We run desktop robot arms in our training rooms and mend them ourselves.
We need a parallel gripper claw for them, driven by the micro servo that we already stock for the arms.

1. Quantity: 300 a year. The maker is a small desktop 3D-printing studio. It has no moulds, and it finishes holes by hand at a bench drill.
2. It must grip anything from thin card to 60 mm wide, including a 60 mm ball. The gripping faces must stay parallel within 2° in a steady hold.
3. It must lift a 40 g object by friction alone (assume a coefficient of 0.3) and keep hold of it when the power is cut.
4. It must go from wide open to shut within 0.3 s, empty.
5. Servo: one 9 g micro servo, SG90 size, 0.18 N m stall at 4.8 V. The arm supplies 4.8 to 6 V through a three-way plug at 2.54 mm pitch. Case 22.8 × 12.2 mm, ears 32.3 mm overall with holes 27.8 mm apart, output shaft 4.8 mm with 21 teeth.
6. Trainees will stall it. A stall at 6 V on the largest object must break nothing.
7. It bolts to our arm's bracket through two pairs of holes, each pair 10.2 mm apart. The front pair is 3.8 mm in diameter and the rear pair, 5.3 mm behind it, is 3 mm.
8. The fingertips must reach at least 70 mm ahead of the front pair at every opening.
9. Without the lead it must stay within 135 mm long, 110 mm wide and 40 mm high, and weigh no more than 50 g.
10. The joints must not work loose, and must need no setting by feel.
11. Our staff must be able to change a finger or the servo with hex keys and a small screwdriver.
12. It travels in closed vans, at up to 50 °C.

## Design

**What the servo can give**

A 40 g object weighs 0.39 N. Two faces at a friction of 0.3 need 0.39 / (2 × 0.3) = 0.65 N on each jaw. The servo stalls at 0.18 N m, and I count on half of that, 0.09 N m, for a steady hold. The other load case is abuse: a stall at 6 V, about 0.225 N m, on a 60 mm object.

Keeping the grip without power suggests a screw drive. But this servo turns only about half a turn, and each jaw has to move 30 mm. The screw would need a lead of about 60 mm, and a screw that steep runs back under load. So the hold has to come from friction in the joints, and that friction has to be designed.

**Slides or arms**

Jaws on slides with a rack would move in a straight line. To take a 60 mm ball, though, the pads must stand about 40 mm ahead of the slide. At a friction of 0.3 a slide jams unless its bearing is longer than 2 × 0.3 × 40 = 24 mm. With 30 mm of travel, two such slides end to end fill 108 of the 110 mm allowed, at the very edge of jamming. Simple pivoting jaws are out because their faces don't stay parallel.

I take a parallelogram on each side: a crank and a pair of links, both 32 mm between centres, carry the finger and keep its direction. The servo turns the left crank directly, and equal gears turn the right one. The length follows from the opening. For a 60 mm object, the finger's link pivot has to stand 35.0 mm from the centre line. The base's pivot is at 4.2 mm, so the arm must reach 30.8 mm outward, and a 30 mm arm can't do it. A 31 mm arm does it at 82.8° from straight ahead, but with nothing to spare, and prints vary. At 32 mm there is 2 × 1 × sin 82.8° = 2 mm more opening, for 3% less force. The arm is then wide open at 83.0°, 7° short of dead centre, with 62 mm between the pads. The pads meet at 1.4°.

The price is an arc: the tips draw back 28 mm as the jaws open. Wide open, a 60 mm ball held at mid-pad still clears the base's nose by about 7 mm.

**Force at the jaws**

Each jaw gets half the torque over 32 mm × cos(angle), so the weakest place is near shut. A stall at 4.8 V gives 90 / 32 = 2.8 N there, before friction.

At 6 V on a 60 mm object the arm is near dead centre and the force would climb steeply, but the finger gives way. I estimate 0.26 mm a newton. At 8 N it has bent 2.1 mm, the crank has turned on to about 64°, and 8 × 32 × cos 64° = 112 N mm, which is half the torque. So 8 N is the most a finger sees on a 60 mm object while both jaws share the torque. Something that fills the whole 62 mm makes it 9 N, as 9 × 32 × cos 67° = 112 N mm. Its neck is about 5.6 mm wide and 3 mm thick where bending is worst, 30.5 mm from the pad's middle: 8 × 30.5 / (3 × 5.6² / 6) = 16 MPa, a little more with the chamfered edge. I allow 35 MPa for a solid print with its beads along the shank.

The neck's width comes from a harder case: one jaw alone meets something fixed when wide open. A 4.35 mm neck would take about 13 N there, or 38 to 40 MPa. A wider neck is stiffer and draws more force, but it gains more than it loses. At 5.6 mm the jaw takes 14.6 N, as 14.6 × 32 × cos 61° = 226 N mm is the full torque, and that makes 28 to 30 MPa. Even if the finger gave only 0.2 mm a newton, it would take 15.7 N, or 33 MPa at most.

A bending finger also turns its pad outward, by about 1.5 × 0.26 / 37.5 = 0.010 rad, or 0.6°, a newton. Each pad therefore toes in by 0.8° when free. A steady squeeze takes out 0.4° near shut and 1.3° on a 60 mm object, so the pad stays within about 0.5° of parallel. With a 4.35 mm neck each pad would turn 1.1° past parallel on that object, and the two together would miss the 2°.

**Pivots that stay tight and drag on purpose**

A screw and lock nut through printed plastic has to be set by feel, and it loosens as the plastic creeps. Instead each pivot has a steel sleeve nut with a 4 mm barrel, put in from below. The screw tightens on the barrel's end, steel on steel, and a nylon patch locks it. The barrel sits 0.03 mm tight in the upper link or crank, and the other pieces run on it with 0.03 mm of play.

A bowed spring washer on each sleeve's head presses the faces together with 3.6 N. The drag is 3.6 × 0.3 × 2.7 mm × 2 faces, about 6 N mm. Six pivots and 7 N mm at the idler make 43 N mm. At the steady torque that leaves (90 − 43) / 64 = 0.73 N a jaw, against 0.65 N needed, before the friction that the grip force itself adds in the pins. With the power off, the same drag and about 15 N mm in the servo's gears can hold 58 / 64 = 0.9 N.

The links lie above and below the base and finger, so those pins work in double shear. At its other pivot the finger hangs under the crank, with a 0.4 mm boss as the bearing face.

**Gears, idler and horn**

The axes are 26 mm apart. There the head of the idler's sleeve clears the servo's right-hand post by 0.4 mm. Both wheels are module 1 with 25 teeth and a profile shift of 0.45. This leaves 0.18 mm of backlash, because the flanks stay as printed and the axes can't be adjusted. Tips clear roots by 0.35 mm. If the right jaw alone meets something, the teeth carry 225 / 13 = 17 N, about 12 MPa at the root on a 4 mm face. One wheel stands half a pitch off the other so that the arms mirror each other.

The idler runs on a 6 mm steel barrel pressed into the base, under a 12 mm washer clamped to the barrel's end.

Bare, the mesh could nip a trainee's fingertip with up to 17 N. A printed cover therefore lies 0.8 mm above the wheels, on two posts that stand between them, ahead of the mesh and behind it. A screw from below holds the front post, and a peg on the rear post keeps the cover from turning. The cover is 11 mm wide, which clears the idler's washer, and the 5.2 mm between cover and base is too low for a fingertip.

The gap between each crank and its upper link has no guard in the model yet. It closes from about 13 mm wide open to 1.7 mm shut, and at 8 mm it can nip with about 225 / 14.6 = 15 N. This stays open: the arms need a guard before release.

The servo's spline has teeth only 0.25 mm deep, too fine for a 0.4 mm nozzle. I use the cross horn that comes with the servo, trimmed and pressed into the crank. Its hub is 0.1 mm tight in a drilled seat, which centres the crank, and its arms carry the torque.

**Printing and finishing**

All eight printed designs are PETG. PLA softens not far above a hot van's 50 °C. At 300 a year printing suits the studio, and it asks for one flat face on each piece. The base prints with its gear side down, so its servo posts and idler boss stand on the underside. Links and the gear cover print outer face down with their bosses and posts up, and cranks and fingers print flat. Bores are reamed in jigs, since a printed hole won't hold 0.03 mm. One jig sets the servo's screw pilots, the idler's seat and the link pivots from the same side.

**Assembly, lead and service**

The idler's sleeve and the servo go into the base from below. With the servo powered at mid travel, the crank and horn go on the spline; then the idler is meshed so that the arms mirror. Each side's links are pinned to the base, and the finger slides in from the side. The gear cover goes on last. Only the teeth are greased. The lead leaves a case that stands still, so it crosses no joint.

A finger comes off with two pins, using two 2 mm hex keys. Each screw is backed off most of its length and pressed down, which pushes the tight sleeve out. For the servo, the gear cover comes off first, with one screw underneath. Then one crank pin and the horn screw free the drive crank, and two more screws underneath release the case.

**Check against the brief**

- Opening: 62 mm at the controller's limit, 2 mm more than the largest object. Prints vary, so whether a full 60 mm object or ball slips in is to be tested. Thin card: to be tested. The arms can close 1.1 mm a jaw past contact, which I estimate presses with about 2 N once the joints' play is taken up.
- Parallel within 2°: to be tested, as finger bending and joint play both count. On a 60 mm object the steady squeeze is (90 − 43) / (64 × cos 70.6°) = 2.2 N, which turns each pad 2.2 × 0.6 − 0.8 = 0.5° past parallel, or 1° between the two. That leaves 1° for the play.
- 40 g lifted, and kept without power: to be tested. Near shut, the friction that the grip force adds in the pins can use up the margin of 0.73 N over 0.65 N. The servo then has to close harder for a moment, and the drag keeps the grip.
- Closing time: 82° at 600°/s is 0.14 s unloaded. Drag slows it, but I expect it to stay under 0.3 s; to be tested.
- Servo, supply and bracket: met by the sizes. The window is 23.3 mm long for the 22.8 mm case, the ear screws are 27.8 mm apart, and the servo takes 4.8 to 6 V through a three-way 2.54 mm plug. The 3.8 and 3 mm holes are 10.2 mm apart, in pairs 5.3 mm apart. The front holes' centres are 3.5 mm from the tooth tips, so screw heads on top must stay under about 6.5 mm; the buyer has yet to say which screws the bracket takes.
- Stall at 6 V: to be tested. In a grip between both jaws the finger sees 16 to 17 MPa of 35 on a 60 mm object, and 18 to 19 MPa on something that fills the whole 62 mm. If one jaw alone meets something fixed when wide open, it takes 14.6 N before friction, or 28 to 30 MPa. I have no strength figure for the servo's own gears, nor the time that its motor can stand stalled without overheating. Both must be had from its maker before release; if either falls short, the controller has to limit the stall.
- Reach ahead of the front holes: met, 82 mm wide open and 110 mm shut, where 70 mm is needed.
- Size: met, 123 of 135 mm long when shut, 97 of 110 mm wide when open, 35.2 of 40 mm high at the idler's screw. The gear cover stays 1 mm below that.
- Mass: met, about 40 g by estimate, or about 45 g with every piece printed solid, of the 50 g allowed.
- Joints: no setting by feel, met. Staying tight over time: to be tested.
- Service: hex keys and a screwdriver fit every screw. Whether the tight sleeves can be pushed out by hand is to be tested.
- 50 °C: PETG stays stiff, but whether the pressed seats keep their grip is to be tested.

The weak spots are my trade-offs. Near shut the crank and links lie close together, so the small fits grow to an estimated 0.8 mm of play at a pad. Backlash adds about 0.4 mm on the right. One degree of servo is 1.1 mm of opening, so this is no precision gripper. Both ends of travel are limits that still have to be set in the controller.

design.py (build123d, millimetres) builds the pieces and their assembly, and ends with product, the parts list, where each made piece names the folder of its shop programs. Its other words: bodies: what moves as one, the first standing still; joins: how the copies of a body hold; joints: a tree, each at 0 in the pose drawn; loops: pins that close a linkage; couples: gears, screws, belts and cables; cables: drawn only; order: each copy with the way it comes from, and how far; show: about six seconds of the product at work; stands: false if it is held, hung or bolted down; mounted: what a wall, door or bench holds; part_of: the larger machine; carries: the load of its use; yearly: how many are made in a year; spec: the ratings, loads, sizes and flows of such a product; drives: what moves each axis; tools: tool points with their payload.

FILE: design.py
"""Printed parallel gripper for a 9 g micro servo: two geared cranks, each with a parallelogram that carries a finger.

The gears are on top, +x runs from the drive crank to the idler crank, and the fingers point to -y.
"""

import math

from build123d import *


# Linkage
GEAR_X = 13  # gear axes from the centre line
PIVOT_X = 4.2  # link pivots from the centre line
PIVOT_Y = 19.5  # link pivots ahead of the gear axes
THROW = 32  # between the eyes of a crank or a link
SWING = 33.5  # cranks and links from straight ahead, as drawn
OPENING = 62  # between the pads, wide open: 2 more than the largest object, as prints vary

# Fits. Every pin is a sleeve nut, put in from below and tight in one piece; the others run on its plain barrel. The screw is
# tightened on the barrel's end, steel on steel, so that only a spring washer presses the printed faces together
RUNNING = 0.03  # a reamed bore over its barrel
TIGHT = 0.03  # a reamed seat under its barrel
GEAR_GAP = 0.4  # between cranks and base: the height of the idler's spring, and room for a servo that sits low
LEAD_IN = 0.3  # at bores, pockets and bosses
BED_CHAMFER = 0.3  # against the first layer's spread

# Servo, SG90 size: z = 0 is the underside of its ears
CASE_L = 22.8
CASE_W = 12.2
CASE_UP = 6.8
CASE_DOWN = 15.9
CASE_R = 0.6
CASE_SEAMS = (-11, -0.8)  # between bottom, middle and top case
CASE_SEAM = 0.2
CASE_SCREW_D = 2.2  # heads of the four case screws
CASE_SCREW_IN = 1.7
SHAFT_FROM_END = 6.1
EARS_L = 32.3
EAR_T = 2.5
EAR_PITCH = 27.8
EAR_HOLE = 2
EAR_SLOT = 1.1
TOWER_D = 12  # 11.6 to 12.2, by the make
TOWER_H = 4
LOBE_D = 5.6  # cover of the third gear
LOBE_X = 6.6
SPLINE_D = 4.8  # SG90 spline, 21 teeth
SPLINE_ROOT_D = 4.3
SPLINE_TEETH = 21
SPLINE_H = 3
SPLINE_PLAY = 0.02
BUSH_L = 1  # the tower's roof, which is the shaft's bearing
OUTPUT_GEAR_D = 9.6
OUTPUT_GEAR_T = 2.8
BUSH_PLAY = 0.05
SHAFT_THREAD_L = 5
OUTLET_Z = 4  # lead above the case's bottom
OUTLET_DEPTH = 1.5
WIRE_D = 1.1
WIRE_PITCH = 1.15

# Cross horn, trimmed
HORN_L = 14.6
HORN_END_W = 6.2
HORN_WAIST_W = 7.4
HORN_CROSS_L = 12.5
HORN_CROSS_W = 4
HORN_T = 1.6
HORN_H = 3.8
HORN_HUB_D = 7
HORN_WEB = 1.3  # from the shaft's end to the horn's face
HORN_RECESS_D = 4.6
HORN_RECESS = 0.6
HORN_RING_D, HORN_RING = 6.4, 0.1  # shallow step round the screw's recess
HORN_BORE = 2.2
HORN_HOLE = 1.3
HORN_LONG_HOLE_AT = 6.4
HORN_CROSS_HOLE_AT = 5.2
HORN_TURN = 10  # long arms against the crank's arm

# Base
PLATE_T = 3  # base and fingers
BASE_W = 48
TAIL_W = 23.4
TAIL_Y = 28
NOSE_W = 12
NOSE_Y = 24
CORNER_R = 0.6
MOUNT_X = 5.1
MOUNT_HOLES = ((21, 3), (15.7, 3.8))  # behind the gear axes, diameter
SERVO_GAP = 0.25  # round the servo's case
TOWER_GAP = 0.3  # round the servo's gear tower
POST_PILOT = 1.6  # for a 2 mm tapping screw
POST_PILOT_L = 6.6
SEAT_D = 11  # boss round the idler's sleeve

# Cranks
MODULE = 1
TEETH = 25
PRESSURE_ANGLE = 20
SHIFT = 0.45  # leaves 0.18 of backlash, for printed flanks on axes that can't be adjusted
TIP_D = 28.2  # a contact ratio of 1.3, and 1.2 with the axes 0.15 further apart
DEDENDUM = 1.4  # modules; leaves 0.35 under the other wheel's tips
TIP_ROUND = 0.15  # height of a tooth's rounded tip
ROOT_ROUND = 0.5  # depth of the rounded root
CRANK_T = 4
ARM_W = 7.6
HORN_SEAT = 6.9  # drilled; grips the horn's hub all round
POCKET_ALLOWANCE = 0.15  # across the horn's arms; the pocket prints this much small, and then holds their flanks snugly
POCKET_END_GAP = 0.1  # at the snipped ends of the long arms
POCKET_CROSS_L = 14.6
HUB_D = 11.6
HUB_H = 1

# Links
LINK_T = 3
BOSS_D = 7
BOSS_H = 1.2

# Fingers: from the link's eye, x outward
EYE_R = 3.7  # between the links' ends
HEEL_R = 2.8
HEEL_EYE_R = 3.5  # a wall of 1.5 round the barrel, under the crank's end
HEEL_BLEND = 2
HEEL_BOSS_D = 6.6  # bears under the crank
KNEE = (3.1, 0.5)
KNEE_R = 33
SHANK_X = -2  # leaves a neck 5.6 wide
THROAT_R = 25
TIP_Y = 37.5
TIP_HOLE = 3
TIP_R = 5.8
TIP_X = -1  # centre of the rounded end
PAD_X = 4.9
TOE_IN = 0.8  # of each pad: a steady grip takes out 0.4 near shut and 1.3 on a 60 mm object
PAD_Y = 32.2
RIDGES = 5
RIDGE_PITCH = 2.1
RIDGE_H = 0.4

# Gear cover, over the mesh
COVER_HALF = [(5.5, -15.8), (5.5, 8), (2, 14.2)]  # clears the idler's washer and the heads of link and bracket screws
COVER_T = 2.4
COVER_GAP = 0.8  # over the wheels
COVER_SCREW, COVER_PEG = (0, -13), (0, 11.5)  # its posts, between the wheels
COVER_POST_D = 5
COVER_PEG_D, COVER_PEG_L = 3, 2.6
COVER_PLAY = 0.2  # of screw and peg in the base

# Fasteners
BUTTON_HEADS = {3: (5.7, 1.65, 2, 3.3), 4: (7.6, 2.2, 2.5, 4.2)}  # ISO 7380: head, height, key, crown
PITCHES = {3: 0.5, 4: 0.7}
SOCKET_SINK = 0.15  # at the mouth of a head's socket
LINK_SCREW_L = 8
CRANK_SCREW_L = 6
IDLER_SCREW_L = 8
SLEEVE_NUTS = {3: (4, 6, 2), 4: (6, 8, 2.5)}  # barrel (h8), head, key
SLEEVE_HEAD_H, SLEEVE_SOCKET, SLEEVE_BEVEL = 1, 1.3, 0.15
SLEEVE_THREAD_PAST = 1  # beyond the screw's tip
LINK_SLEEVE_L = 12
CRANK_SLEEVE_L = 8
IDLER_SLEEVE_L = 12
PIVOT_SPRING = (4.1, 6.4, 0.12)  # bowed washer: bore, outside, sheet
PIVOT_SPRING_FREE = 0.9  # 0.3 higher than it sits, at 12 N/mm: 3.6 N
IDLER_SPRING = (6.2, 10, 0.15)
IDLER_SPRING_FREE = 0.7  # 0.3 higher than it sits, at 10 N/mm: 3 N
WASHER_D, WASHER_HOLE, WASHER_T = 12, 4.3, 1  # ISO 7093 M4
SMALL_SCREW_D = 2  # horn and ear screws
HORN_SCREW_HEAD, HORN_SCREW_H = 3.3, 1.1
HORN_SCREW_L = 5
EAR_SCREW_L, EAR_SCREW_HEAD, EAR_SCREW_H = 8, 3.8, 1.6

# Plug, JR type: three sockets at 2.54
PLUG_L, PLUG_W, PLUG_T = 14, 7.8, 2.6
PLUG_PITCH = 2.54
PLUG_KEY = 0.6  # bevels that key it
PLUG_ENTRY, PLUG_ENTRY_L = 1.8, 2
PLUG_SOCKET, PLUG_SOCKET_L = 1, 6
PLUG_WINDOW = (3, 1.4, 0.4)  # over each contact's latch
PLUG_AT = (-31.3, 16.7)
PLUG_HEADING = 107

# The lead's loops between servo and plug: x, y, z of the middle core, and the ribbon's twist since the last point.
LEAD_WAY = [
    (-24.5, -2.5, 5, 35), (-26.5, -2, 8.5, 0), (-26, 0.5, 11.5, -5), (-21.5, 6.5, 12, 40), (-11.5, 16, 11.5, -5), (0, 13, 5, -5), (6, 26, 3.5, -5),
    (-1.5, 29.5, 3, 5), (-8.5, 20, 3.5, 0), (-16.5, 19, 5.5, 5), (-21.5, 29.5, 2, 45), (-23.5, 34.5, 4.5, 45), (-27.5, 34.5, 11.5, 45), (-32.5, 28.5, 13.5, -15),
    (-35, 18.5, 10.5, 15), (-36.5, 5, 11, 5), (-35.5, -3.5, 11.5, -5), (-31.5, -7, 4.5, 5), (-27, -0.5, 1.5, 40), (-26.5, 6, 2.5, 5), (-28.5, 12.5, 2.5, 10),
]

# Bores
PIN_D, AXLE_D = SLEEVE_NUTS[3][0], SLEEVE_NUTS[4][0]
PIVOT_BORE, PIVOT_SEAT = PIN_D + RUNNING, PIN_D - TIGHT
IDLER_BORE, IDLER_SEAT = AXLE_D + RUNNING, AXLE_D - TIGHT

# Heights, from the servo's bottom; SHAFT_TOP is from the underside of its ears
EAR_Z = CASE_DOWN
POST_Z = EAR_Z + EAR_T
SHAFT_TOP = CASE_UP + TOWER_H + SPLINE_H
CRANK_TOP = EAR_Z + SHAFT_TOP + HORN_WEB
CRANK_Z = CRANK_TOP - CRANK_T
PLATE_TOP = CRANK_Z - GEAR_GAP
PLATE_Z = PLATE_TOP - PLATE_T
UPPER_LINK_TOP = PLATE_TOP + BOSS_H + LINK_T
LOWER_LINK_Z = PLATE_Z - BOSS_H - LINK_T
WASHER_Z = CRANK_TOP + HUB_H
COVER_TOP = CRANK_TOP + COVER_GAP + COVER_T
LINK_SLEEVE_Z = UPPER_LINK_TOP - LINK_SLEEVE_L
CRANK_SLEEVE_Z = CRANK_TOP - CRANK_SLEEVE_L
IDLER_SLEEVE_Z = WASHER_Z - IDLER_SLEEVE_L
PIVOT_SPRING_H = LOWER_LINK_Z - LINK_SLEEVE_Z  # the same is left under a finger's heel

# Places
LEFT, RIGHT = -1, 1
SIDES = (LEFT, RIGHT)
CASE_MID = CASE_L / 2 - SHAFT_FROM_END
EAR_HOLES = [(-GEAR_X + CASE_MID + side * EAR_PITCH / 2, 0) for side in SIDES]
HEEL = (GEAR_X - PIVOT_X, PIVOT_Y)  # the crank's eye in the finger
SWING_X, SWING_Y = THROW * math.sin(math.radians(SWING)), THROW * math.cos(math.radians(SWING))
GEAR_AXIS = {side: (side * GEAR_X, 0) for side in SIDES}
CRANK_PIN = {side: (side * (GEAR_X + SWING_X), -SWING_Y) for side in SIDES}
BASE_PIN = {side: (side * PIVOT_X, -PIVOT_Y) for side in SIDES}
FINGER_PIN = {side: (side * (PIVOT_X + SWING_X), -PIVOT_Y - SWING_Y) for side in SIDES}
PAD = {side: [x - side * PAD_X, y - TIP_Y, PLATE_Z + PLATE_T / 2] for side, (x, y) in FINGER_PIN.items()}
LINK_EYES = [(0, 0), (0, -THROW)]
LINK_PINS = [*BASE_PIN.values(), *FINGER_PIN.values()]

# Swing of the cranks: wide open, with the foremost ridges touching, and squeezed on until the links all but meet
PAD_REACH = PAD_X + (RIDGES - 1) / 2 * RIDGE_PITCH * math.tan(math.radians(TOE_IN))
LINK_GAP = 0.1  # left between the links' ends at the controller's limit
FULL_SWING, SHUT_SWING, SQUEEZE_SWING = (math.degrees(math.asin((eye_x - PIVOT_X) / THROW)) for eye_x in (PAD_REACH + OPENING / 2, PAD_REACH, (ARM_W + LINK_GAP) / 2))

STANDING = (Align.CENTER, Align.CENTER, Align.MIN)
HANGING = (Align.CENTER, Align.CENTER, Align.MAX)


def polar(radius, degrees):
    return Vector(radius, 0).rotate(Axis.Z, degrees)


def level(builder, z):
    """The flat faces that lie at height z."""
    return builder.faces().filter_by(Plane.XY).filter_by(lambda face: abs(face.center().Z - z) < 1e-6)


def mouths(builder, *diameters):
    """The rims of the bores of these diameters."""
    return builder.edges().filter_by(GeomType.CIRCLE).filter_by(lambda edge: any(abs(2 * edge.radius - d) < 1e-6 for d in diameters))


def tower_outline(gap):
    """The servo's gear tower, about its shaft."""
    with BuildSketch() as outline:
        Circle(TOWER_D / 2 + gap)
        with Locations((LOBE_X, 0)):
            Circle(LOBE_D / 2 + gap)
    return outline.sketch


def long_arms_outline(flank_gap, end_gap):
    """The horn's two tapered arms, along y."""
    quarter = [(HORN_WAIST_W / 2 + flank_gap, HORN_CROSS_W / 2 + flank_gap), (HORN_END_W / 2 + flank_gap, HORN_L / 2 + end_gap)]
    half = quarter + [(-x, y) for x, y in reversed(quarter)]
    with BuildSketch() as outline:
        Polygon(*half, *[(-x, -y) for x, y in half], align=None)
    return outline.sketch


def spline_outline(gap):
    """The serration of the servo's shaft."""
    with BuildSketch() as outline:
        Polygon(*[polar((SPLINE_ROOT_D if k % 2 else SPLINE_D) / 2 + gap, k * 180 / SPLINE_TEETH) for k in range(2 * SPLINE_TEETH)], align=None)
    return outline.sketch


def crank_outline(phase):
    """An involute wheel with its arm along -y; phase: pitches from the arm to a tooth."""
    alpha = math.radians(PRESSURE_ANGLE)
    pitch_r = MODULE * TEETH / 2
    base_r = pitch_r * math.cos(alpha)
    root_r = pitch_r + MODULE * (SHIFT - DEDENDUM)
    foot_r, shoulder_r = root_r + ROOT_ROUND, TIP_D / 2 - TIP_ROUND
    flank = []
    for k in range(5):
        radius = foot_r + (shoulder_r - foot_r) * k / 4
        roll = math.acos(base_r / radius)
        half = (math.pi / 2 + 2 * SHIFT * math.tan(alpha)) / TEETH + math.tan(alpha) - alpha - math.tan(roll) + roll
        flank.append((radius, math.degrees(half)))
    pitch = 360 / TEETH
    with BuildSketch() as outline:
        with BuildLine():
            for tooth in range(TEETH):
                middle = (tooth + phase) * pitch - 90
                rising = [polar(radius, middle - half) for radius, half in flank]
                falling = [polar(radius, middle + half) for radius, half in reversed(flank)]
                Spline(*rising)
                ThreePointArc(rising[-1], polar(TIP_D / 2, middle), falling[0])
                Spline(*falling)
                ThreePointArc(falling[-1], polar(root_r, middle + pitch / 2), polar(foot_r, middle + pitch - flank[0][1]))
        make_face()
        with Locations((0, -THROW / 2)):
            SlotCenterToCenter(THROW, ARM_W, rotation=90)
    return outline.sketch


def make_base():
    """z = 0 is the face under the gears."""
    depth = PLATE_TOP - POST_Z
    window_l = CASE_L + 2 * SERVO_GAP
    window_x = -GEAR_X + CASE_MID
    half = [(NOSE_W / 2, -NOSE_Y), (BASE_W / 2, -CASE_W / 2), (BASE_W / 2, CASE_W / 2), (TAIL_W / 2, TAIL_Y)]
    with BuildPart() as base:
        with BuildSketch() as plate:
            Polygon(*half, *[(-x, y) for x, y in reversed(half)], align=None)
            fillet(plate.vertices().filter_by(lambda corner: abs(corner.Y) > CASE_W), CORNER_R)
        extrude(amount=-PLATE_T)
        chamfer(level(base, 0).edges(), BED_CHAMFER)

        # The opening for the servo's gear tower
        with BuildSketch():
            with Locations(GEAR_AXIS[LEFT]):
                add(tower_outline(TOWER_GAP))
        extrude(amount=-PLATE_T, mode=Mode.SUBTRACT)
        chamfer(level(base, -PLATE_T)[0].inner_wires().edges(), LEAD_IN)

        # Two posts for the servo's ears, whose screws locate it, with the window for its case between them
        with BuildSketch(Plane.XY.offset(-PLATE_T)):
            with Locations((window_x, 0)):
                Rectangle(2 * (BASE_W / 2 + window_x), CASE_W)
                Rectangle(window_l, CASE_W, mode=Mode.SUBTRACT)
        extrude(amount=PLATE_T - depth)
        chamfer(level(base, -depth).edges().filter_by(Axis.Y).filter_by_position(Axis.X, window_x - CASE_L / 2 - 2 * SERVO_GAP, window_x + CASE_L / 2 + 2 * SERVO_GAP), LEAD_IN)
        with Locations(*[(x, y, -depth) for x, y in EAR_HOLES]):
            Cylinder(POST_PILOT / 2, POST_PILOT_L, align=STANDING, mode=Mode.SUBTRACT)

        # The seat of the idler's sleeve, whose head stops on the boss
        with BuildSketch(Plane.XY.offset(-PLATE_T)):
            with Locations(GEAR_AXIS[RIGHT]):
                Circle(SEAT_D / 2)
        extrude(amount=IDLER_SLEEVE_Z - PLATE_Z)
        with Locations(GEAR_AXIS[RIGHT]):
            Hole(IDLER_SEAT / 2)

        with Locations(*BASE_PIN.values()):
            Hole(PIVOT_BORE / 2)
        chamfer(mouths(base, PIVOT_BORE, IDLER_SEAT) + mouths(base, POST_PILOT).group_by(Axis.Z)[0], LEAD_IN)
        for y, d in MOUNT_HOLES:
            with Locations(*[(side * MOUNT_X, y) for side in SIDES]):
                Hole(d / 2)
        for at, d in ((COVER_SCREW, SMALL_SCREW_D), (COVER_PEG, COVER_PEG_D)):
            with Locations(at):
                Hole((d + COVER_PLAY) / 2)
    return base.part


def make_drive_crank():
    with BuildPart() as crank:
        extrude(crank_outline(0), amount=CRANK_T)

        # The horn is pressed in until its arms lie on the pocket's floor: its hub centres the crank, and its arms drive it
        with BuildSketch(Plane.XY.offset(CRANK_T)):
            add(long_arms_outline(POCKET_ALLOWANCE / 2, POCKET_END_GAP), rotation=HORN_TURN)
            Rectangle(POCKET_CROSS_L, HORN_CROSS_W + POCKET_ALLOWANCE, rotation=HORN_TURN)
        extrude(amount=-HORN_T, mode=Mode.SUBTRACT)
        chamfer(level(crank, CRANK_T)[0].inner_wires().edges(), LEAD_IN)
        Hole(HORN_SEAT / 2)

        with Locations((0, -THROW)):
            Hole(PIVOT_SEAT / 2)
        chamfer(mouths(crank, HORN_SEAT, PIVOT_SEAT), LEAD_IN)
    return crank.part


def make_idler_crank():
    with BuildPart() as crank:
        extrude(crank_outline(0.5), amount=CRANK_T)
        with Locations((0, 0, CRANK_T)):
            Cylinder(HUB_D / 2, HUB_H, align=STANDING)
        Hole(IDLER_BORE / 2)
        with Locations((0, -THROW)):
            Hole(PIVOT_SEAT / 2)
        chamfer(mouths(crank, IDLER_BORE, PIVOT_SEAT), LEAD_IN)
    return crank.part


def link_bar(bore):
    """z = 0 is the outer face; the bosses bear on base and finger."""
    with BuildPart() as link:
        with BuildSketch():
            with Locations((0, -THROW / 2)):
                SlotCenterToCenter(THROW, ARM_W, rotation=90)
        extrude(amount=LINK_T)
        chamfer(level(link, 0).edges(), BED_CHAMFER)
        with BuildSketch(Plane.XY.offset(LINK_T)):
            with Locations(*LINK_EYES):
                Circle(BOSS_D / 2)
        extrude(amount=BOSS_H)
        chamfer(level(link, LINK_T + BOSS_H).edges(), LEAD_IN)
        with Locations(*LINK_EYES):
            Hole(bore / 2)
        chamfer(mouths(link, bore), LEAD_IN)
    return link.part


def make_upper_link():
    return link_bar(PIVOT_SEAT)


def make_lower_link():
    return link_bar(PIVOT_BORE)


def tangent_point(start, centre, radius, hand):
    """Where a line from start touches a circle; hand is 1 or -1."""
    way = Vector(start) - Vector(centre)
    return Vector(centre) + way.normalized().rotate(Axis.Z, hand * math.degrees(math.acos(radius / way.length))) * radius


def make_right_finger():
    """The origin is the link's eye; the pad faces -x."""
    heel, tip = Vector(HEEL), Vector(TIP_X, -TIP_Y)
    inward = heel.normalized().rotate(Axis.Z, 90 + math.degrees(math.asin((HEEL_R - EYE_R) / heel.length)))
    heel_back, tip_back = tangent_point(KNEE, heel, HEEL_R, 1), tangent_point(KNEE, tip, TIP_R, -1)
    throat = Vector(SHANK_X - THROAT_R, -math.sqrt((EYE_R + THROAT_R) ** 2 - (SHANK_X - THROAT_R) ** 2))
    eye_end = throat.normalized() * EYE_R
    notches = [Vector(RIDGE_H - PAD_X + (RIDGES / 2 - k) * RIDGE_PITCH * math.tan(math.radians(TOE_IN)), -PAD_Y - k * RIDGE_PITCH) for k in range(RIDGES + 1)]
    with BuildPart() as finger:
        with BuildSketch() as outline:
            with BuildLine():
                Polyline(heel_back, KNEE, tip_back)
                RadiusArc(tip_back, tip - Vector(0, TIP_R), TIP_R)
                TangentArc(tip - Vector(0, TIP_R), notches[-1], tangent=(-1, 0))
                for start, end in zip(notches, notches[1:]):
                    SagittaArc(start, end, -RIDGE_H)
                Polyline(notches[0], (SHANK_X, -PAD_Y), (SHANK_X, throat.Y))
                RadiusArc((SHANK_X, throat.Y), eye_end, -THROAT_R)
                RadiusArc(eye_end, inward * EYE_R, EYE_R)
                Line(inward * EYE_R, heel + inward * HEEL_R)
                ThreePointArc(heel + inward * HEEL_R, heel + heel.normalized() * HEEL_R, heel_back)
            make_face()
            fillet(outline.vertices().sort_by_distance(KNEE)[0], KNEE_R)
            fillet([outline.vertices().sort_by_distance(corner)[0] for corner in ((SHANK_X, -PAD_Y), *notches)], CORNER_R)
            with Locations(HEEL):
                Circle(HEEL_EYE_R)
            fillet(outline.vertices().filter_by(lambda corner: corner.Y < heel.Y and abs((Vector(corner) - heel).length - HEEL_EYE_R) < 1e-6), HEEL_BLEND)
        extrude(amount=PLATE_T)
        chamfer(level(finger, 0).edges(), BED_CHAMFER)
        with Locations((*HEEL, PLATE_T)):
            Cylinder(HEEL_BOSS_D / 2, GEAR_GAP, align=STANDING)
        with Locations((0, 0), HEEL):
            Hole(PIVOT_BORE / 2)
        chamfer(mouths(finger, PIVOT_BORE), LEAD_IN)
        with Locations((0, -TIP_Y)):
            Hole(TIP_HOLE / 2)
    return finger.part


def make_left_finger():
    with BuildPart() as finger:
        add(mirror(make_right_finger(), about=Plane.YZ, mode=Mode.PRIVATE))
    return finger.part


def make_gear_cover():
    """z = 0 is the outer face; the posts stand on the base."""
    foot = COVER_TOP - PLATE_TOP
    with BuildPart() as cover:
        with BuildSketch() as plate:
            Polygon(*COVER_HALF, *[(-x, y) for x, y in reversed(COVER_HALF)], align=None)
            fillet(plate.vertices(), CORNER_R)
        extrude(amount=COVER_T)
        chamfer(level(cover, 0).edges(), BED_CHAMFER)
        with Locations(*[(x, y, COVER_T) for x, y in (COVER_SCREW, COVER_PEG)]):
            Cylinder(COVER_POST_D / 2, foot - COVER_T, align=STANDING)
        with Locations((*COVER_PEG, foot)):
            Cylinder(COVER_PEG_D / 2, COVER_PEG_L, align=STANDING)
        chamfer(level(cover, foot + COVER_PEG_L).edges(), LEAD_IN)
        with Locations((*COVER_SCREW, foot)):
            Cylinder(POST_PILOT / 2, POST_PILOT_L, align=HANGING, mode=Mode.SUBTRACT)
        chamfer(mouths(cover, POST_PILOT).group_by(Axis.Z)[-1], LEAD_IN)
    return cover.part


def make_servo_case():
    """z is the shaft's axis; the lead leaves at -x."""
    with BuildPart() as case:
        with BuildSketch(Plane.XY.offset(-CASE_DOWN)):
            with Locations((CASE_MID, 0)):
                RectangleRounded(CASE_L, CASE_W, CASE_R)
        extrude(amount=CASE_DOWN + CASE_UP)
        with BuildSketch(*[Plane.XY.offset(z) for z in CASE_SEAMS]):
            with Locations((CASE_MID, 0)):
                Rectangle(CASE_L, CASE_W)
                RectangleRounded(CASE_L - 2 * CASE_SEAM, CASE_W - 2 * CASE_SEAM, CASE_R, mode=Mode.SUBTRACT)
        extrude(amount=CASE_SEAM, mode=Mode.SUBTRACT)
        with BuildSketch():
            with Locations((CASE_MID, 0)):
                RectangleRounded(EARS_L, CASE_W, CASE_R)
                with GridLocations(EAR_PITCH, 0, 2, 1):
                    Circle(EAR_HOLE / 2, mode=Mode.SUBTRACT)
                with GridLocations(EARS_L, 0, 2, 1):
                    Rectangle(EARS_L - EAR_PITCH, EAR_SLOT, mode=Mode.SUBTRACT)
        extrude(amount=EAR_T)
        with BuildSketch(Plane.XY.offset(CASE_UP)):
            add(tower_outline(0))
        extrude(amount=TOWER_H)
        chamfer(level(case, CASE_UP + TOWER_H).edges(), LEAD_IN)
        with Locations((0, 0, CASE_UP + TOWER_H)):
            Hole(SPLINE_D / 2 + BUSH_PLAY, BUSH_L)
        with Locations((0, 0, CASE_UP + TOWER_H - BUSH_L + BUSH_PLAY)):
            Cylinder(OUTPUT_GEAR_D / 2 + SERVO_GAP, OUTPUT_GEAR_T + 2 * BUSH_PLAY, align=HANGING, mode=Mode.SUBTRACT)
        with Locations((-SHAFT_FROM_END, 0, OUTLET_Z - CASE_DOWN)):
            Box(2 * OUTLET_DEPTH, 3 * WIRE_PITCH + 2 * SERVO_GAP, WIRE_D + 2 * SERVO_GAP, mode=Mode.SUBTRACT)

        # The heads of the case screws, sunk in the bottom
        with BuildSketch(Plane.XY.offset(-CASE_DOWN)):
            with Locations((CASE_MID, 0)):
                with GridLocations(CASE_L - 2 * CASE_SCREW_IN, CASE_W - 2 * CASE_SCREW_IN, 2, 2):
                    Circle(CASE_SCREW_D / 2 + CASE_SEAM)
                    Circle(CASE_SCREW_D / 2, mode=Mode.SUBTRACT)
                    Rectangle(0.6 * CASE_SCREW_D, 0.15 * CASE_SCREW_D)
                    Rectangle(0.15 * CASE_SCREW_D, 0.6 * CASE_SCREW_D)
        extrude(amount=CASE_R, mode=Mode.SUBTRACT)
    return case.part


def make_servo_output():
    with BuildPart() as output:
        with Locations((0, 0, CASE_UP + TOWER_H - BUSH_L)):
            Cylinder(OUTPUT_GEAR_D / 2, OUTPUT_GEAR_T, align=HANGING)
            Cylinder(SPLINE_D / 2, BUSH_L, align=STANDING)
        with BuildSketch(Plane.XY.offset(CASE_UP + TOWER_H)):
            add(spline_outline(0))
        extrude(amount=SPLINE_H)
        with Locations((0, 0, SHAFT_TOP)):
            Hole(SMALL_SCREW_D / 2, SHAFT_THREAD_L)
    return output.part


def make_servo_horn():
    """z = 0 is the outer face."""
    with BuildPart() as horn:
        with BuildSketch():
            add(long_arms_outline(0, 0))
            Rectangle(HORN_CROSS_L, HORN_CROSS_W)
            with Locations(*[(0, side * HORN_LONG_HOLE_AT) for side in SIDES], *[(side * HORN_CROSS_HOLE_AT, 0) for side in SIDES]):
                Circle(HORN_HOLE / 2, mode=Mode.SUBTRACT)
        extrude(amount=-HORN_T)
        Cylinder(HORN_HUB_D / 2, HORN_H, align=HANGING)
        chamfer(level(horn, -HORN_H).edges(), LEAD_IN)
        with BuildSketch(Plane.XY.offset(-HORN_WEB)):
            add(spline_outline(SPLINE_PLAY))
        extrude(amount=-HORN_H, mode=Mode.SUBTRACT)
        CounterBoreHole(HORN_BORE / 2, HORN_RECESS_D / 2, HORN_RECESS)
        Hole(HORN_RING_D / 2, HORN_RING)
    return horn.part


def button_screw(d, length):
    head, height, key, crown = BUTTON_HEADS[d]
    rim, point = 0.15 * height, 0.12 * d
    with BuildPart() as screw:
        with BuildSketch(Plane.XZ):
            with BuildLine():
                Polyline((crown / 2, height), (0, height), (0, -length), (d / 2 - point, -length), (d / 2, point - length), (d / 2, 0), (head / 2, 0), (head / 2, rim))
                RadiusArc((head / 2, rim), (crown / 2, height), -0.8 * head)
            make_face()
        revolve(axis=Axis.Z)
        with BuildSketch(Plane.XY.offset(height)):
            RegularPolygon(key / 2, 6, major_radius=False)
        extrude(amount=-0.7 * height, mode=Mode.SUBTRACT)
        with Locations((0, 0, height)):
            Cone(key / 2 - SOCKET_SINK, key / 2 + 2 * SOCKET_SINK, 2 * SOCKET_SINK, align=HANGING, mode=Mode.SUBTRACT)
    return screw.part


def sleeve_nut(d, length, screw_l):
    """z = 0 is the head's shoulder; the barrel points up."""
    barrel, head, key = SLEEVE_NUTS[d]
    with BuildPart() as nut:
        Cylinder(head / 2, SLEEVE_HEAD_H, align=HANGING)
        fillet(level(nut, -SLEEVE_HEAD_H).edges(), 0.6 * SLEEVE_HEAD_H)
        Cylinder(barrel / 2, length, align=STANDING)
        chamfer(level(nut, length).edges(), SLEEVE_BEVEL)
        with Locations((0, 0, length)):
            Hole(d / 2, screw_l + SLEEVE_THREAD_PAST)
        with BuildSketch(Plane.XY.offset(-SLEEVE_HEAD_H)):
            RegularPolygon(key / 2, 6, major_radius=False)
        extrude(amount=SLEEVE_SOCKET, mode=Mode.SUBTRACT)
    return nut.part


def bowed_washer(bore, outside, sheet, height):
    """At its working height: the crown lies on z = 0 along y, and the rim rises at both ends of x."""
    rise = height - sheet
    radius = (outside**2 / 4 + rise**2) / (2 * rise)
    with BuildPart() as washer:
        with BuildSketch(Plane.XZ):
            with Locations((0, radius + sheet)):
                Circle(radius + sheet)
                Circle(radius, mode=Mode.SUBTRACT)
        extrude(amount=outside, both=True)
        Cylinder(outside / 2, 2 * outside, mode=Mode.INTERSECT)
        Hole(bore / 2)
    return washer.part


def pan_screw(length, head, height, point, tip):
    """A 2 mm pan head screw with a cross recess."""
    with BuildPart() as screw:
        with BuildSketch(Plane.XZ) as section:
            Polygon((0, -length), (tip / 2, -length), (SMALL_SCREW_D / 2, point - length), (SMALL_SCREW_D / 2, 0), (head / 2, 0), (head / 2, height), (0, height), align=None)
            fillet(section.vertices().sort_by_distance((head / 2, height))[0], 0.55 * height)
        revolve(axis=Axis.Z)
        with BuildSketch(Plane.XY.offset(height)):
            Rectangle(0.55 * head, 0.13 * head)
            Rectangle(0.13 * head, 0.55 * head)
        extrude(amount=-0.7 * height, mode=Mode.SUBTRACT)
    return screw.part


def make_link_screw():
    return button_screw(3, LINK_SCREW_L)


def make_crank_screw():
    return button_screw(3, CRANK_SCREW_L)


def make_idler_screw():
    return button_screw(4, IDLER_SCREW_L)


def make_link_sleeve():
    return sleeve_nut(3, LINK_SLEEVE_L, LINK_SCREW_L)


def make_crank_sleeve():
    return sleeve_nut(3, CRANK_SLEEVE_L, CRANK_SCREW_L)


def make_idler_sleeve():
    return sleeve_nut(4, IDLER_SLEEVE_L, IDLER_SCREW_L)


def make_pivot_spring():
    return bowed_washer(*PIVOT_SPRING, PIVOT_SPRING_H)


def make_idler_spring():
    return bowed_washer(*IDLER_SPRING, GEAR_GAP)


def make_horn_screw():
    return pan_screw(HORN_SCREW_L, HORN_SCREW_HEAD, HORN_SCREW_H, point=0.25, tip=1.5)


def make_ear_screw():
    return pan_screw(EAR_SCREW_L, EAR_SCREW_HEAD, EAR_SCREW_H, point=1.6, tip=0.4)


def make_idler_washer():
    with BuildPart() as washer:
        Cylinder(WASHER_D / 2, WASHER_T, align=STANDING)
        fillet(level(washer, WASHER_T).edges(), 0.2 * WASHER_T)
        Hole(WASHER_HOLE / 2)
    return washer.part


def make_plug():
    """The cores enter at x = 0."""
    with BuildPart() as plug:
        Box(PLUG_L, PLUG_W, PLUG_T, align=(Align.MIN, Align.CENTER, Align.MIN))
        chamfer(level(plug, 0).edges().filter_by(Axis.X), PLUG_KEY)
        for x, size, depth in ((0, PLUG_ENTRY, PLUG_ENTRY_L), (PLUG_L, PLUG_SOCKET, PLUG_SOCKET_L)):
            with Locations((x, 0, PLUG_T / 2)):
                with GridLocations(0, PLUG_PITCH, 1, 3):
                    Box(2 * depth, size, size, mode=Mode.SUBTRACT)
        with Locations((PLUG_L / 2, 0)):
            with GridLocations(0, PLUG_PITCH, 1, 3):
                Box(*PLUG_WINDOW, align=STANDING, mode=Mode.SUBTRACT)
    return plug.part


def core(k):
    """The way of one core of the flat lead, k = -1, 0 or 1 across it."""
    heading = polar(1, PLUG_HEADING)
    outlet = Vector(-GEAR_X - SHAFT_FROM_END + OUTLET_DEPTH, 0, OUTLET_Z)
    entry = Vector(*PLUG_AT, PLUG_T / 2) - heading.rotate(Axis.Z, 90) * k * PLUG_PITCH
    middle = [outlet, *[Vector(x, y, z) for x, y, z, _ in LEAD_WAY], entry]
    across = Vector(0, 1)
    way = [(outlet + across * k * WIRE_PITCH, Vector(-1, 0))]
    for before, here, after, (*_, twist) in zip(middle, middle[1:], middle[2:], LEAD_WAY):
        along = ((after - here).normalized() + (here - before).normalized()).normalized()
        across = (across - along * across.dot(along)).normalized().rotate(Axis((0, 0, 0), along), twist)
        way.append((here + across * k * WIRE_PITCH, along))
    way.append((entry + heading * PLUG_ENTRY_L, heading))
    return [["base", [round(v, 2) for v in point], [round(v, 2) for v in along]] for point, along in way]


def bought_screw(d, length, grams):
    """Tightened to 0.3 N m (M4: 0.8) over the drag of its nylon patch, with a second key in the sleeve's head."""
    return {"bought": f"self-locking button head screw M{d}x{length} (ISO 7380) with nylon thread lock patch (DIN 267-28)", "material": "stainless steel 304", "finish": "stainless steel", "grams": grams,
            "threads": [{"male": True, "d": d, "pitch": PITCHES[d], "from": [0, 0, 0], "to": [0, 0, -length]}]}


def bought_sleeve(d, length, screw_l, grams):
    barrel, head, key = SLEEVE_NUTS[d]
    return {"bought": f"pivot sleeve nut M{d} x {length}, plain barrel {barrel} h8, flat head {head}, hexagon socket {key}", "material": "stainless steel 303", "finish": "stainless steel", "grams": grams,
            "threads": [{"male": False, "d": d, "pitch": PITCHES[d], "from": [0, 0, length], "to": [0, 0, length - screw_l - SLEEVE_THREAD_PAST]}]}


def bought_spring(bore, outside, sheet, free, newtons, grams):
    return {"bought": f"curved spring washer {bore} x {outside} x {sheet}, free height {free}, {newtons} N as fitted", "material": "stainless spring steel 301", "finish": "stainless steel", "grams": grams, "flexible": True}


def place(xy, z, turn=0, upside_down=False):
    return Location((*xy, z), (0, 0, turn)) * Rot(Y=180 * upside_down)


if __name__ == "__main__":
    upper_link, lower_link, pivot_spring = make_upper_link(), make_lower_link(), make_pivot_spring()
    link_sleeve, crank_sleeve = make_link_sleeve(), make_crank_sleeve()
    link_screw, crank_screw, ear_screw = make_link_screw(), make_crank_screw(), make_ear_screw()
    assembly = Compound(children=[
        place((0, 0), PLATE_TOP) * make_base(),  # Base-1
        place(GEAR_AXIS[LEFT], EAR_Z) * make_servo_case(),  # Servo case-1
        place(GEAR_AXIS[LEFT], EAR_Z, HORN_TURN - SWING) * make_servo_output(),  # Servo output-1
        *[place(at, z, upside_down=True) * ear_screw for holes, z in ((EAR_HOLES, EAR_Z), ([COVER_SCREW], PLATE_Z)) for at in holes],  # Ear screw
        place(GEAR_AXIS[LEFT], CRANK_Z, -SWING) * make_drive_crank(),  # Drive crank-1
        place(GEAR_AXIS[LEFT], CRANK_TOP, HORN_TURN - SWING) * make_servo_horn(),  # Servo horn-1
        place(GEAR_AXIS[LEFT], CRANK_TOP - HORN_RECESS) * make_horn_screw(),  # Horn screw-1
        place(GEAR_AXIS[RIGHT], IDLER_SLEEVE_Z) * make_idler_sleeve(),  # Idler sleeve-1
        place(GEAR_AXIS[RIGHT], CRANK_Z, upside_down=True) * make_idler_spring(),  # Idler spring-1
        place(GEAR_AXIS[RIGHT], CRANK_Z, SWING) * make_idler_crank(),  # Idler crank-1
        place(GEAR_AXIS[RIGHT], WASHER_Z) * make_idler_washer(),  # Idler washer-1
        place(GEAR_AXIS[RIGHT], WASHER_Z + WASHER_T) * make_idler_screw(),  # Idler screw-1
        place((0, 0), COVER_TOP, upside_down=True) * make_gear_cover(),  # Gear cover-1
        *[place(BASE_PIN[side], UPPER_LINK_TOP, side * SWING, upside_down=True) * upper_link for side in SIDES],  # Upper link
        *[place(BASE_PIN[side], LOWER_LINK_Z, side * SWING) * lower_link for side in SIDES],  # Lower link
        place(FINGER_PIN[LEFT], PLATE_Z) * make_left_finger(),  # Left finger-1
        place(FINGER_PIN[RIGHT], PLATE_Z) * make_right_finger(),  # Right finger-1
        *[place(at, UPPER_LINK_TOP) * link_screw for at in LINK_PINS],  # Link screw
        *[place(at, LINK_SLEEVE_Z) * link_sleeve for at in LINK_PINS],  # Link sleeve
        *[place(at, CRANK_TOP) * crank_screw for at in CRANK_PIN.values()],  # Crank screw
        *[place(at, CRANK_SLEEVE_Z) * crank_sleeve for at in CRANK_PIN.values()],  # Crank sleeve
        *[place(at, z, 90) * pivot_spring for pins, z in ((LINK_PINS, LINK_SLEEVE_Z), (CRANK_PIN.values(), CRANK_SLEEVE_Z)) for at in pins],  # Pivot spring
        place(PLUG_AT, 0, PLUG_HEADING) * make_plug(),  # Plug-1
    ])

BLUE = "#0b3ff0 plastic"
SERVO = "hobby servo SG90, micro 9 g, plastic gears, 4.8 V, 0.7 A, 0.18 N m"
UP, DOWN = [0, 0, 1], [0, 0, -1]
STALL_TORQUE = 0.18  # N m at 4.8 V, sold as 1.8 kgf cm
# A jaw presses with half the torque over THROW x cos(swing): stalled at 4.8 V, 2.8 N near shut, or 2.1 N after the springs' drag, rising as the jaws open.
# A finger gives 0.26 mm and takes 2.1 MPa a newton: 17 MPa at the most jaw force and 14 with the springs' drag, of the 35 that the print holds.
MOST_JAW_FORCE = 8  # N, stalled at 6 V (0.225 N m) on a 60 mm object, with no friction; the fingers' give limits it
SHUT = math.ceil(10 * (SHUT_SWING - SWING)) / 10
STROKE = [round(SQUEEZE_SWING - SWING, 1), round(FULL_SWING - SWING, 1)]  # squeezed shut, wide open

product = {
    "name": "Micro servo parallel gripper",
    "yearly": 300,
    "pieces": {
        "Base": {"folder": "base", "material": "PETG", "finish": BLUE},
        "Drive crank": {"folder": "drive_crank", "material": "PETG", "finish": BLUE},
        "Idler crank": {"folder": "idler_crank", "material": "PETG", "finish": BLUE},
        "Upper link": {"folder": "upper_link", "material": "PETG", "finish": BLUE},
        "Lower link": {"folder": "lower_link", "material": "PETG", "finish": BLUE},
        "Left finger": {"folder": "left_finger", "material": "PETG", "finish": BLUE},
        "Right finger": {"folder": "right_finger", "material": "PETG", "finish": BLUE},
        "Gear cover": {"folder": "gear_cover", "material": "PETG", "finish": BLUE},
        # The case is translucent, and its grams include the motor, gears, potentiometer and board inside it
        "Servo case": {"bought": SERVO, "material": "PC", "finish": "#16308c plastic", "grams": 8.7},
        "Servo output": {"bought": SERVO, "material": "acetal (POM)", "finish": "white plastic", "grams": 0.3,
                         "threads": [{"male": False, "d": SMALL_SCREW_D, "pitch": 0.4, "from": [0, 0, SHAFT_TOP], "to": [0, 0, SHAFT_TOP - SHAFT_THREAD_L]}]},
        # Horn and horn screw come in the servo's bag; the horn has long arms, which are snipped to the pocket by hand
        "Servo horn": {"bought": "cross horn for a 21-tooth 4.8 mm spline, arms trimmed", "material": "acetal (POM)", "finish": "white plastic", "grams": 0.3},
        "Horn screw": {"bought": f"pan head screw M2x{HORN_SCREW_L}, small head, cross recess", "material": "steel", "finish": "nickel", "grams": 0.15,
                       "threads": [{"male": True, "d": SMALL_SCREW_D, "pitch": 0.4, "from": [0, 0, 0], "to": [0, 0, -HORN_SCREW_L]}]},
        "Ear screw": {"bought": f"TAPPING {SMALL_SCREW_D}x{EAR_SCREW_L}"},
        "Link screw": bought_screw(3, LINK_SCREW_L, grams=0.65),
        "Crank screw": bought_screw(3, CRANK_SCREW_L, grams=0.54),
        "Idler screw": bought_screw(4, IDLER_SCREW_L, grams=1.27),
        "Link sleeve": bought_sleeve(3, LINK_SLEEVE_L, LINK_SCREW_L, grams=0.87),
        "Crank sleeve": bought_sleeve(3, CRANK_SLEEVE_L, CRANK_SCREW_L, grams=0.58),
        "Idler sleeve": bought_sleeve(4, IDLER_SLEEVE_L, IDLER_SCREW_L, grams=2.1),
        "Pivot spring": bought_spring(*PIVOT_SPRING, PIVOT_SPRING_FREE, newtons=3.6, grams=0.02),
        "Idler spring": bought_spring(*IDLER_SPRING, IDLER_SPRING_FREE, newtons=3, grams=0.06),
        "Idler washer": {"bought": "large or penny washer ISO7093 M4, 12 x 1, zinc steel", "material": "steel", "finish": "zinc steel", "grams": 0.77},
        "Plug": {"bought": "JR servo plug, 3 ways, 2.54 mm, 3 A", "material": "PA6", "finish": "black plastic", "grams": 0.4},
    },
    "bodies": {
        "base": ["Base-1", "Servo case-1", "Gear cover-1"],  # also the plug, which only hangs on its lead
        "drive crank": ["Drive crank-1", "Servo output-1", "Servo horn-1", "Horn screw-1", "Crank sleeve-1", "Crank screw-1"],
        "idler crank": ["Idler crank-1", "Crank sleeve-2", "Crank screw-2"],
        "left links": ["Upper link-1", "Lower link-1", *[f"{piece}-{k}" for piece in ("Link screw", "Link sleeve", "Pivot spring") for k in (1, 3)]],
        "right links": ["Upper link-2", "Lower link-2", *[f"{piece}-{k}" for piece in ("Link screw", "Link sleeve", "Pivot spring") for k in (2, 4)]],
        "left finger": ["Left finger-1", "Pivot spring-5"],
        "right finger": ["Right finger-1", "Pivot spring-6"],
    },
    "joins": [
        ["Servo horn-1", "Drive crank-1", "press"], ["Idler sleeve-1", "Base-1", "press"],
        ["Link sleeve-1", "Upper link-1", "press"], ["Link sleeve-3", "Upper link-1", "press"],
        ["Link sleeve-2", "Upper link-2", "press"], ["Link sleeve-4", "Upper link-2", "press"],
        ["Crank sleeve-1", "Drive crank-1", "press"], ["Crank sleeve-2", "Idler crank-1", "press"],
    ],
    # The pads meet at SHUT; the last 2 degrees of the closing stroke bend the fingers, which presses thin work with about 2 N.
    # Both ends are the controller's limits
    "joints": [
        {"name": "grip", "type": "hinge", "on": "base", "moves": "drive crank", "at": [*GEAR_AXIS[LEFT], CRANK_Z], "axis": DOWN, "range": STROKE},
        {"name": "idler", "type": "hinge", "on": "base", "moves": "idler crank", "at": [*GEAR_AXIS[RIGHT], CRANK_Z], "axis": UP, "range": STROKE},
        {"name": "left links", "type": "hinge", "on": "base", "moves": "left links", "at": [*BASE_PIN[LEFT], PLATE_TOP], "axis": DOWN, "range": STROKE},
        {"name": "right links", "type": "hinge", "on": "base", "moves": "right links", "at": [*BASE_PIN[RIGHT], PLATE_TOP], "axis": UP, "range": STROKE},
        {"name": "left finger", "type": "hinge", "on": "drive crank", "moves": "left finger", "at": [*CRANK_PIN[LEFT], PLATE_TOP], "axis": UP, "range": STROKE},
        {"name": "right finger", "type": "hinge", "on": "idler crank", "moves": "right finger", "at": [*CRANK_PIN[RIGHT], PLATE_TOP], "axis": DOWN, "range": STROKE},
    ],
    "loops": [
        {"between": ["left links", "left finger"], "at": [*FINGER_PIN[LEFT], PLATE_TOP], "axis": UP},
        {"between": ["right links", "right finger"], "at": [*FINGER_PIN[RIGHT], PLATE_TOP], "axis": UP},
    ],
    "couples": [{"follows": "idler", "drive": "grip", "ratio": 1, "between": ["Idler crank-1", "Drive crank-1"]}],
    # With the power off, friction keeps the grip. At a coefficient of 0.3 each pivot drags 6 N mm and the idler 7: 43 N mm in all, and about 58 with
    # the servo's gears. That keeps 0.9 N on each jaw, where 40 g needs 0.65. Only the teeth are greased
    "drives": [{"joint": "grip", "by": ["Servo case-1", "Servo output-1"], "rated": STALL_TORQUE / 2, "peak": STALL_TORQUE, "speed": 600, "brake": False}],
    # The load is held between both pads, not on the left one alone
    "tools": [{"on": "Left finger-1", "at": PAD[LEFT], "payload_kg": 0.04}],
    "carries": [{"on": ["Left finger-1", "Right finger-1"], "newtons": 0.4}],
    # One rail: 4.8 to 6 V from the host arm's servo supply, 0.25 A moving and 0.7 A stalled, through the plug (3 A) and cores of 28 AWG.
    # Brown is ground and red is plus; they feed the board in the servo, whose H-bridge drives the motor and which reads the potentiometer.
    # Orange brings the position pulse, 1 to 2 ms at 50 Hz. There is no brake, fan or stop button: the host stops it by cutting the rail.
    "cables": [{"d": WIRE_D, "finish": finish, "through": core(k)} for k, finish in ((-1, "#3a2622 plastic"), (0, "#b81c2c plastic"), (1, "#e8962e plastic"))],
    "order": [
        {"put": ["Base-1"]},
        {"put": ["Idler sleeve-1"], "from": DOWN, "travel": 20},
        {"put": ["Servo case-1", "Servo output-1", "Plug-1"], "from": DOWN, "travel": 20},
        {"put": ["Ear screw-1", "Ear screw-2"], "from": DOWN, "travel": 30},
        {"group": "crank with horn", "steps": [{"put": ["Drive crank-1"]}, {"put": ["Servo horn-1"], "from": UP, "travel": 10}]},
        {"put": ["@crank with horn"], "from": UP, "travel": 10},  # with the servo powered and at mid travel
        {"put": ["Horn screw-1"], "from": UP, "travel": 10},
        {"put": ["Idler spring-1"], "from": UP, "travel": 10},
        {"put": ["Idler crank-1"], "from": UP, "travel": 10},  # meshed so that the arms mirror each other
        {"put": ["Idler washer-1"], "from": UP, "travel": 10},
        {"put": ["Idler screw-1"], "from": UP, "travel": 20},
        # Each sleeve goes up with its spring on it, and its screw draws it into its seat until head and barrel meet
        *[{"group": f"pin {k}", "steps": [{"put": [sleeve]}, {"put": [f"Pivot spring-{k}"], "from": UP, "travel": 15}]}
          for k, sleeve in enumerate(("Link sleeve-1", "Link sleeve-2", "Link sleeve-3", "Link sleeve-4", "Crank sleeve-1", "Crank sleeve-2"), start=1)],
        *[step for k, side, finger in ((1, LEFT, "Left finger-1"), (2, RIGHT, "Right finger-1")) for step in (
            {"put": [f"Upper link-{k}"], "from": UP, "travel": 10},
            {"put": [f"Lower link-{k}"], "from": DOWN, "travel": 25},
            {"put": [f"@pin {k}"], "from": DOWN, "travel": 20},
            {"put": [f"Link screw-{k}"], "from": UP, "travel": 20},
            {"put": [finger], "from": [side, 0, 0], "travel": 25},
            {"put": [f"@pin {k + 2}"], "from": DOWN, "travel": 20},
            {"put": [f"@pin {k + 4}"], "from": DOWN, "travel": 20},
            {"put": [f"Link screw-{k + 2}", f"Crank screw-{k}"], "from": UP, "travel": 20},
        )],
        {"put": ["Gear cover-1"], "from": UP, "travel": 15},
        {"put": ["Ear screw-3"], "from": DOWN, "travel": 30},
    ],
    "show": [
        {"move": {"grip": STROKE[1]}, "seconds": 1.2},
        {"move": {"grip": SHUT}, "seconds": 1.8},
        {"move": {"grip": STROKE[1]}, "seconds": 1.8},
        {"move": {"grip": 0}, "seconds": 1.2},
    ],
    "stands": False,
    "mounted": ["Base-1"],
    "part_of": "desktop robot arm",
    "spec": {
        "grams": 40,
        "volts": 4.8,
        "watts": 3.4,
        # The stalled servo's torque, shared by the two jaws
        "work": [{"drive": "grip", "by": "motor", "out": "idler", "travel": round(FULL_SWING - SHUT_SWING), "newtons": 1000 * STALL_TORQUE / 2, "rated": 1000 * STALL_TORQUE}],
        "loads": [{"on": "Left finger-1", "newtons": MOST_JAW_FORCE, "way": [LEFT, 0, 0], "at": PAD[LEFT]},
                  {"on": "Right finger-1", "newtons": MOST_JAW_FORCE, "way": [RIGHT, 0, 0], "at": PAD[RIGHT]}],
    },
}
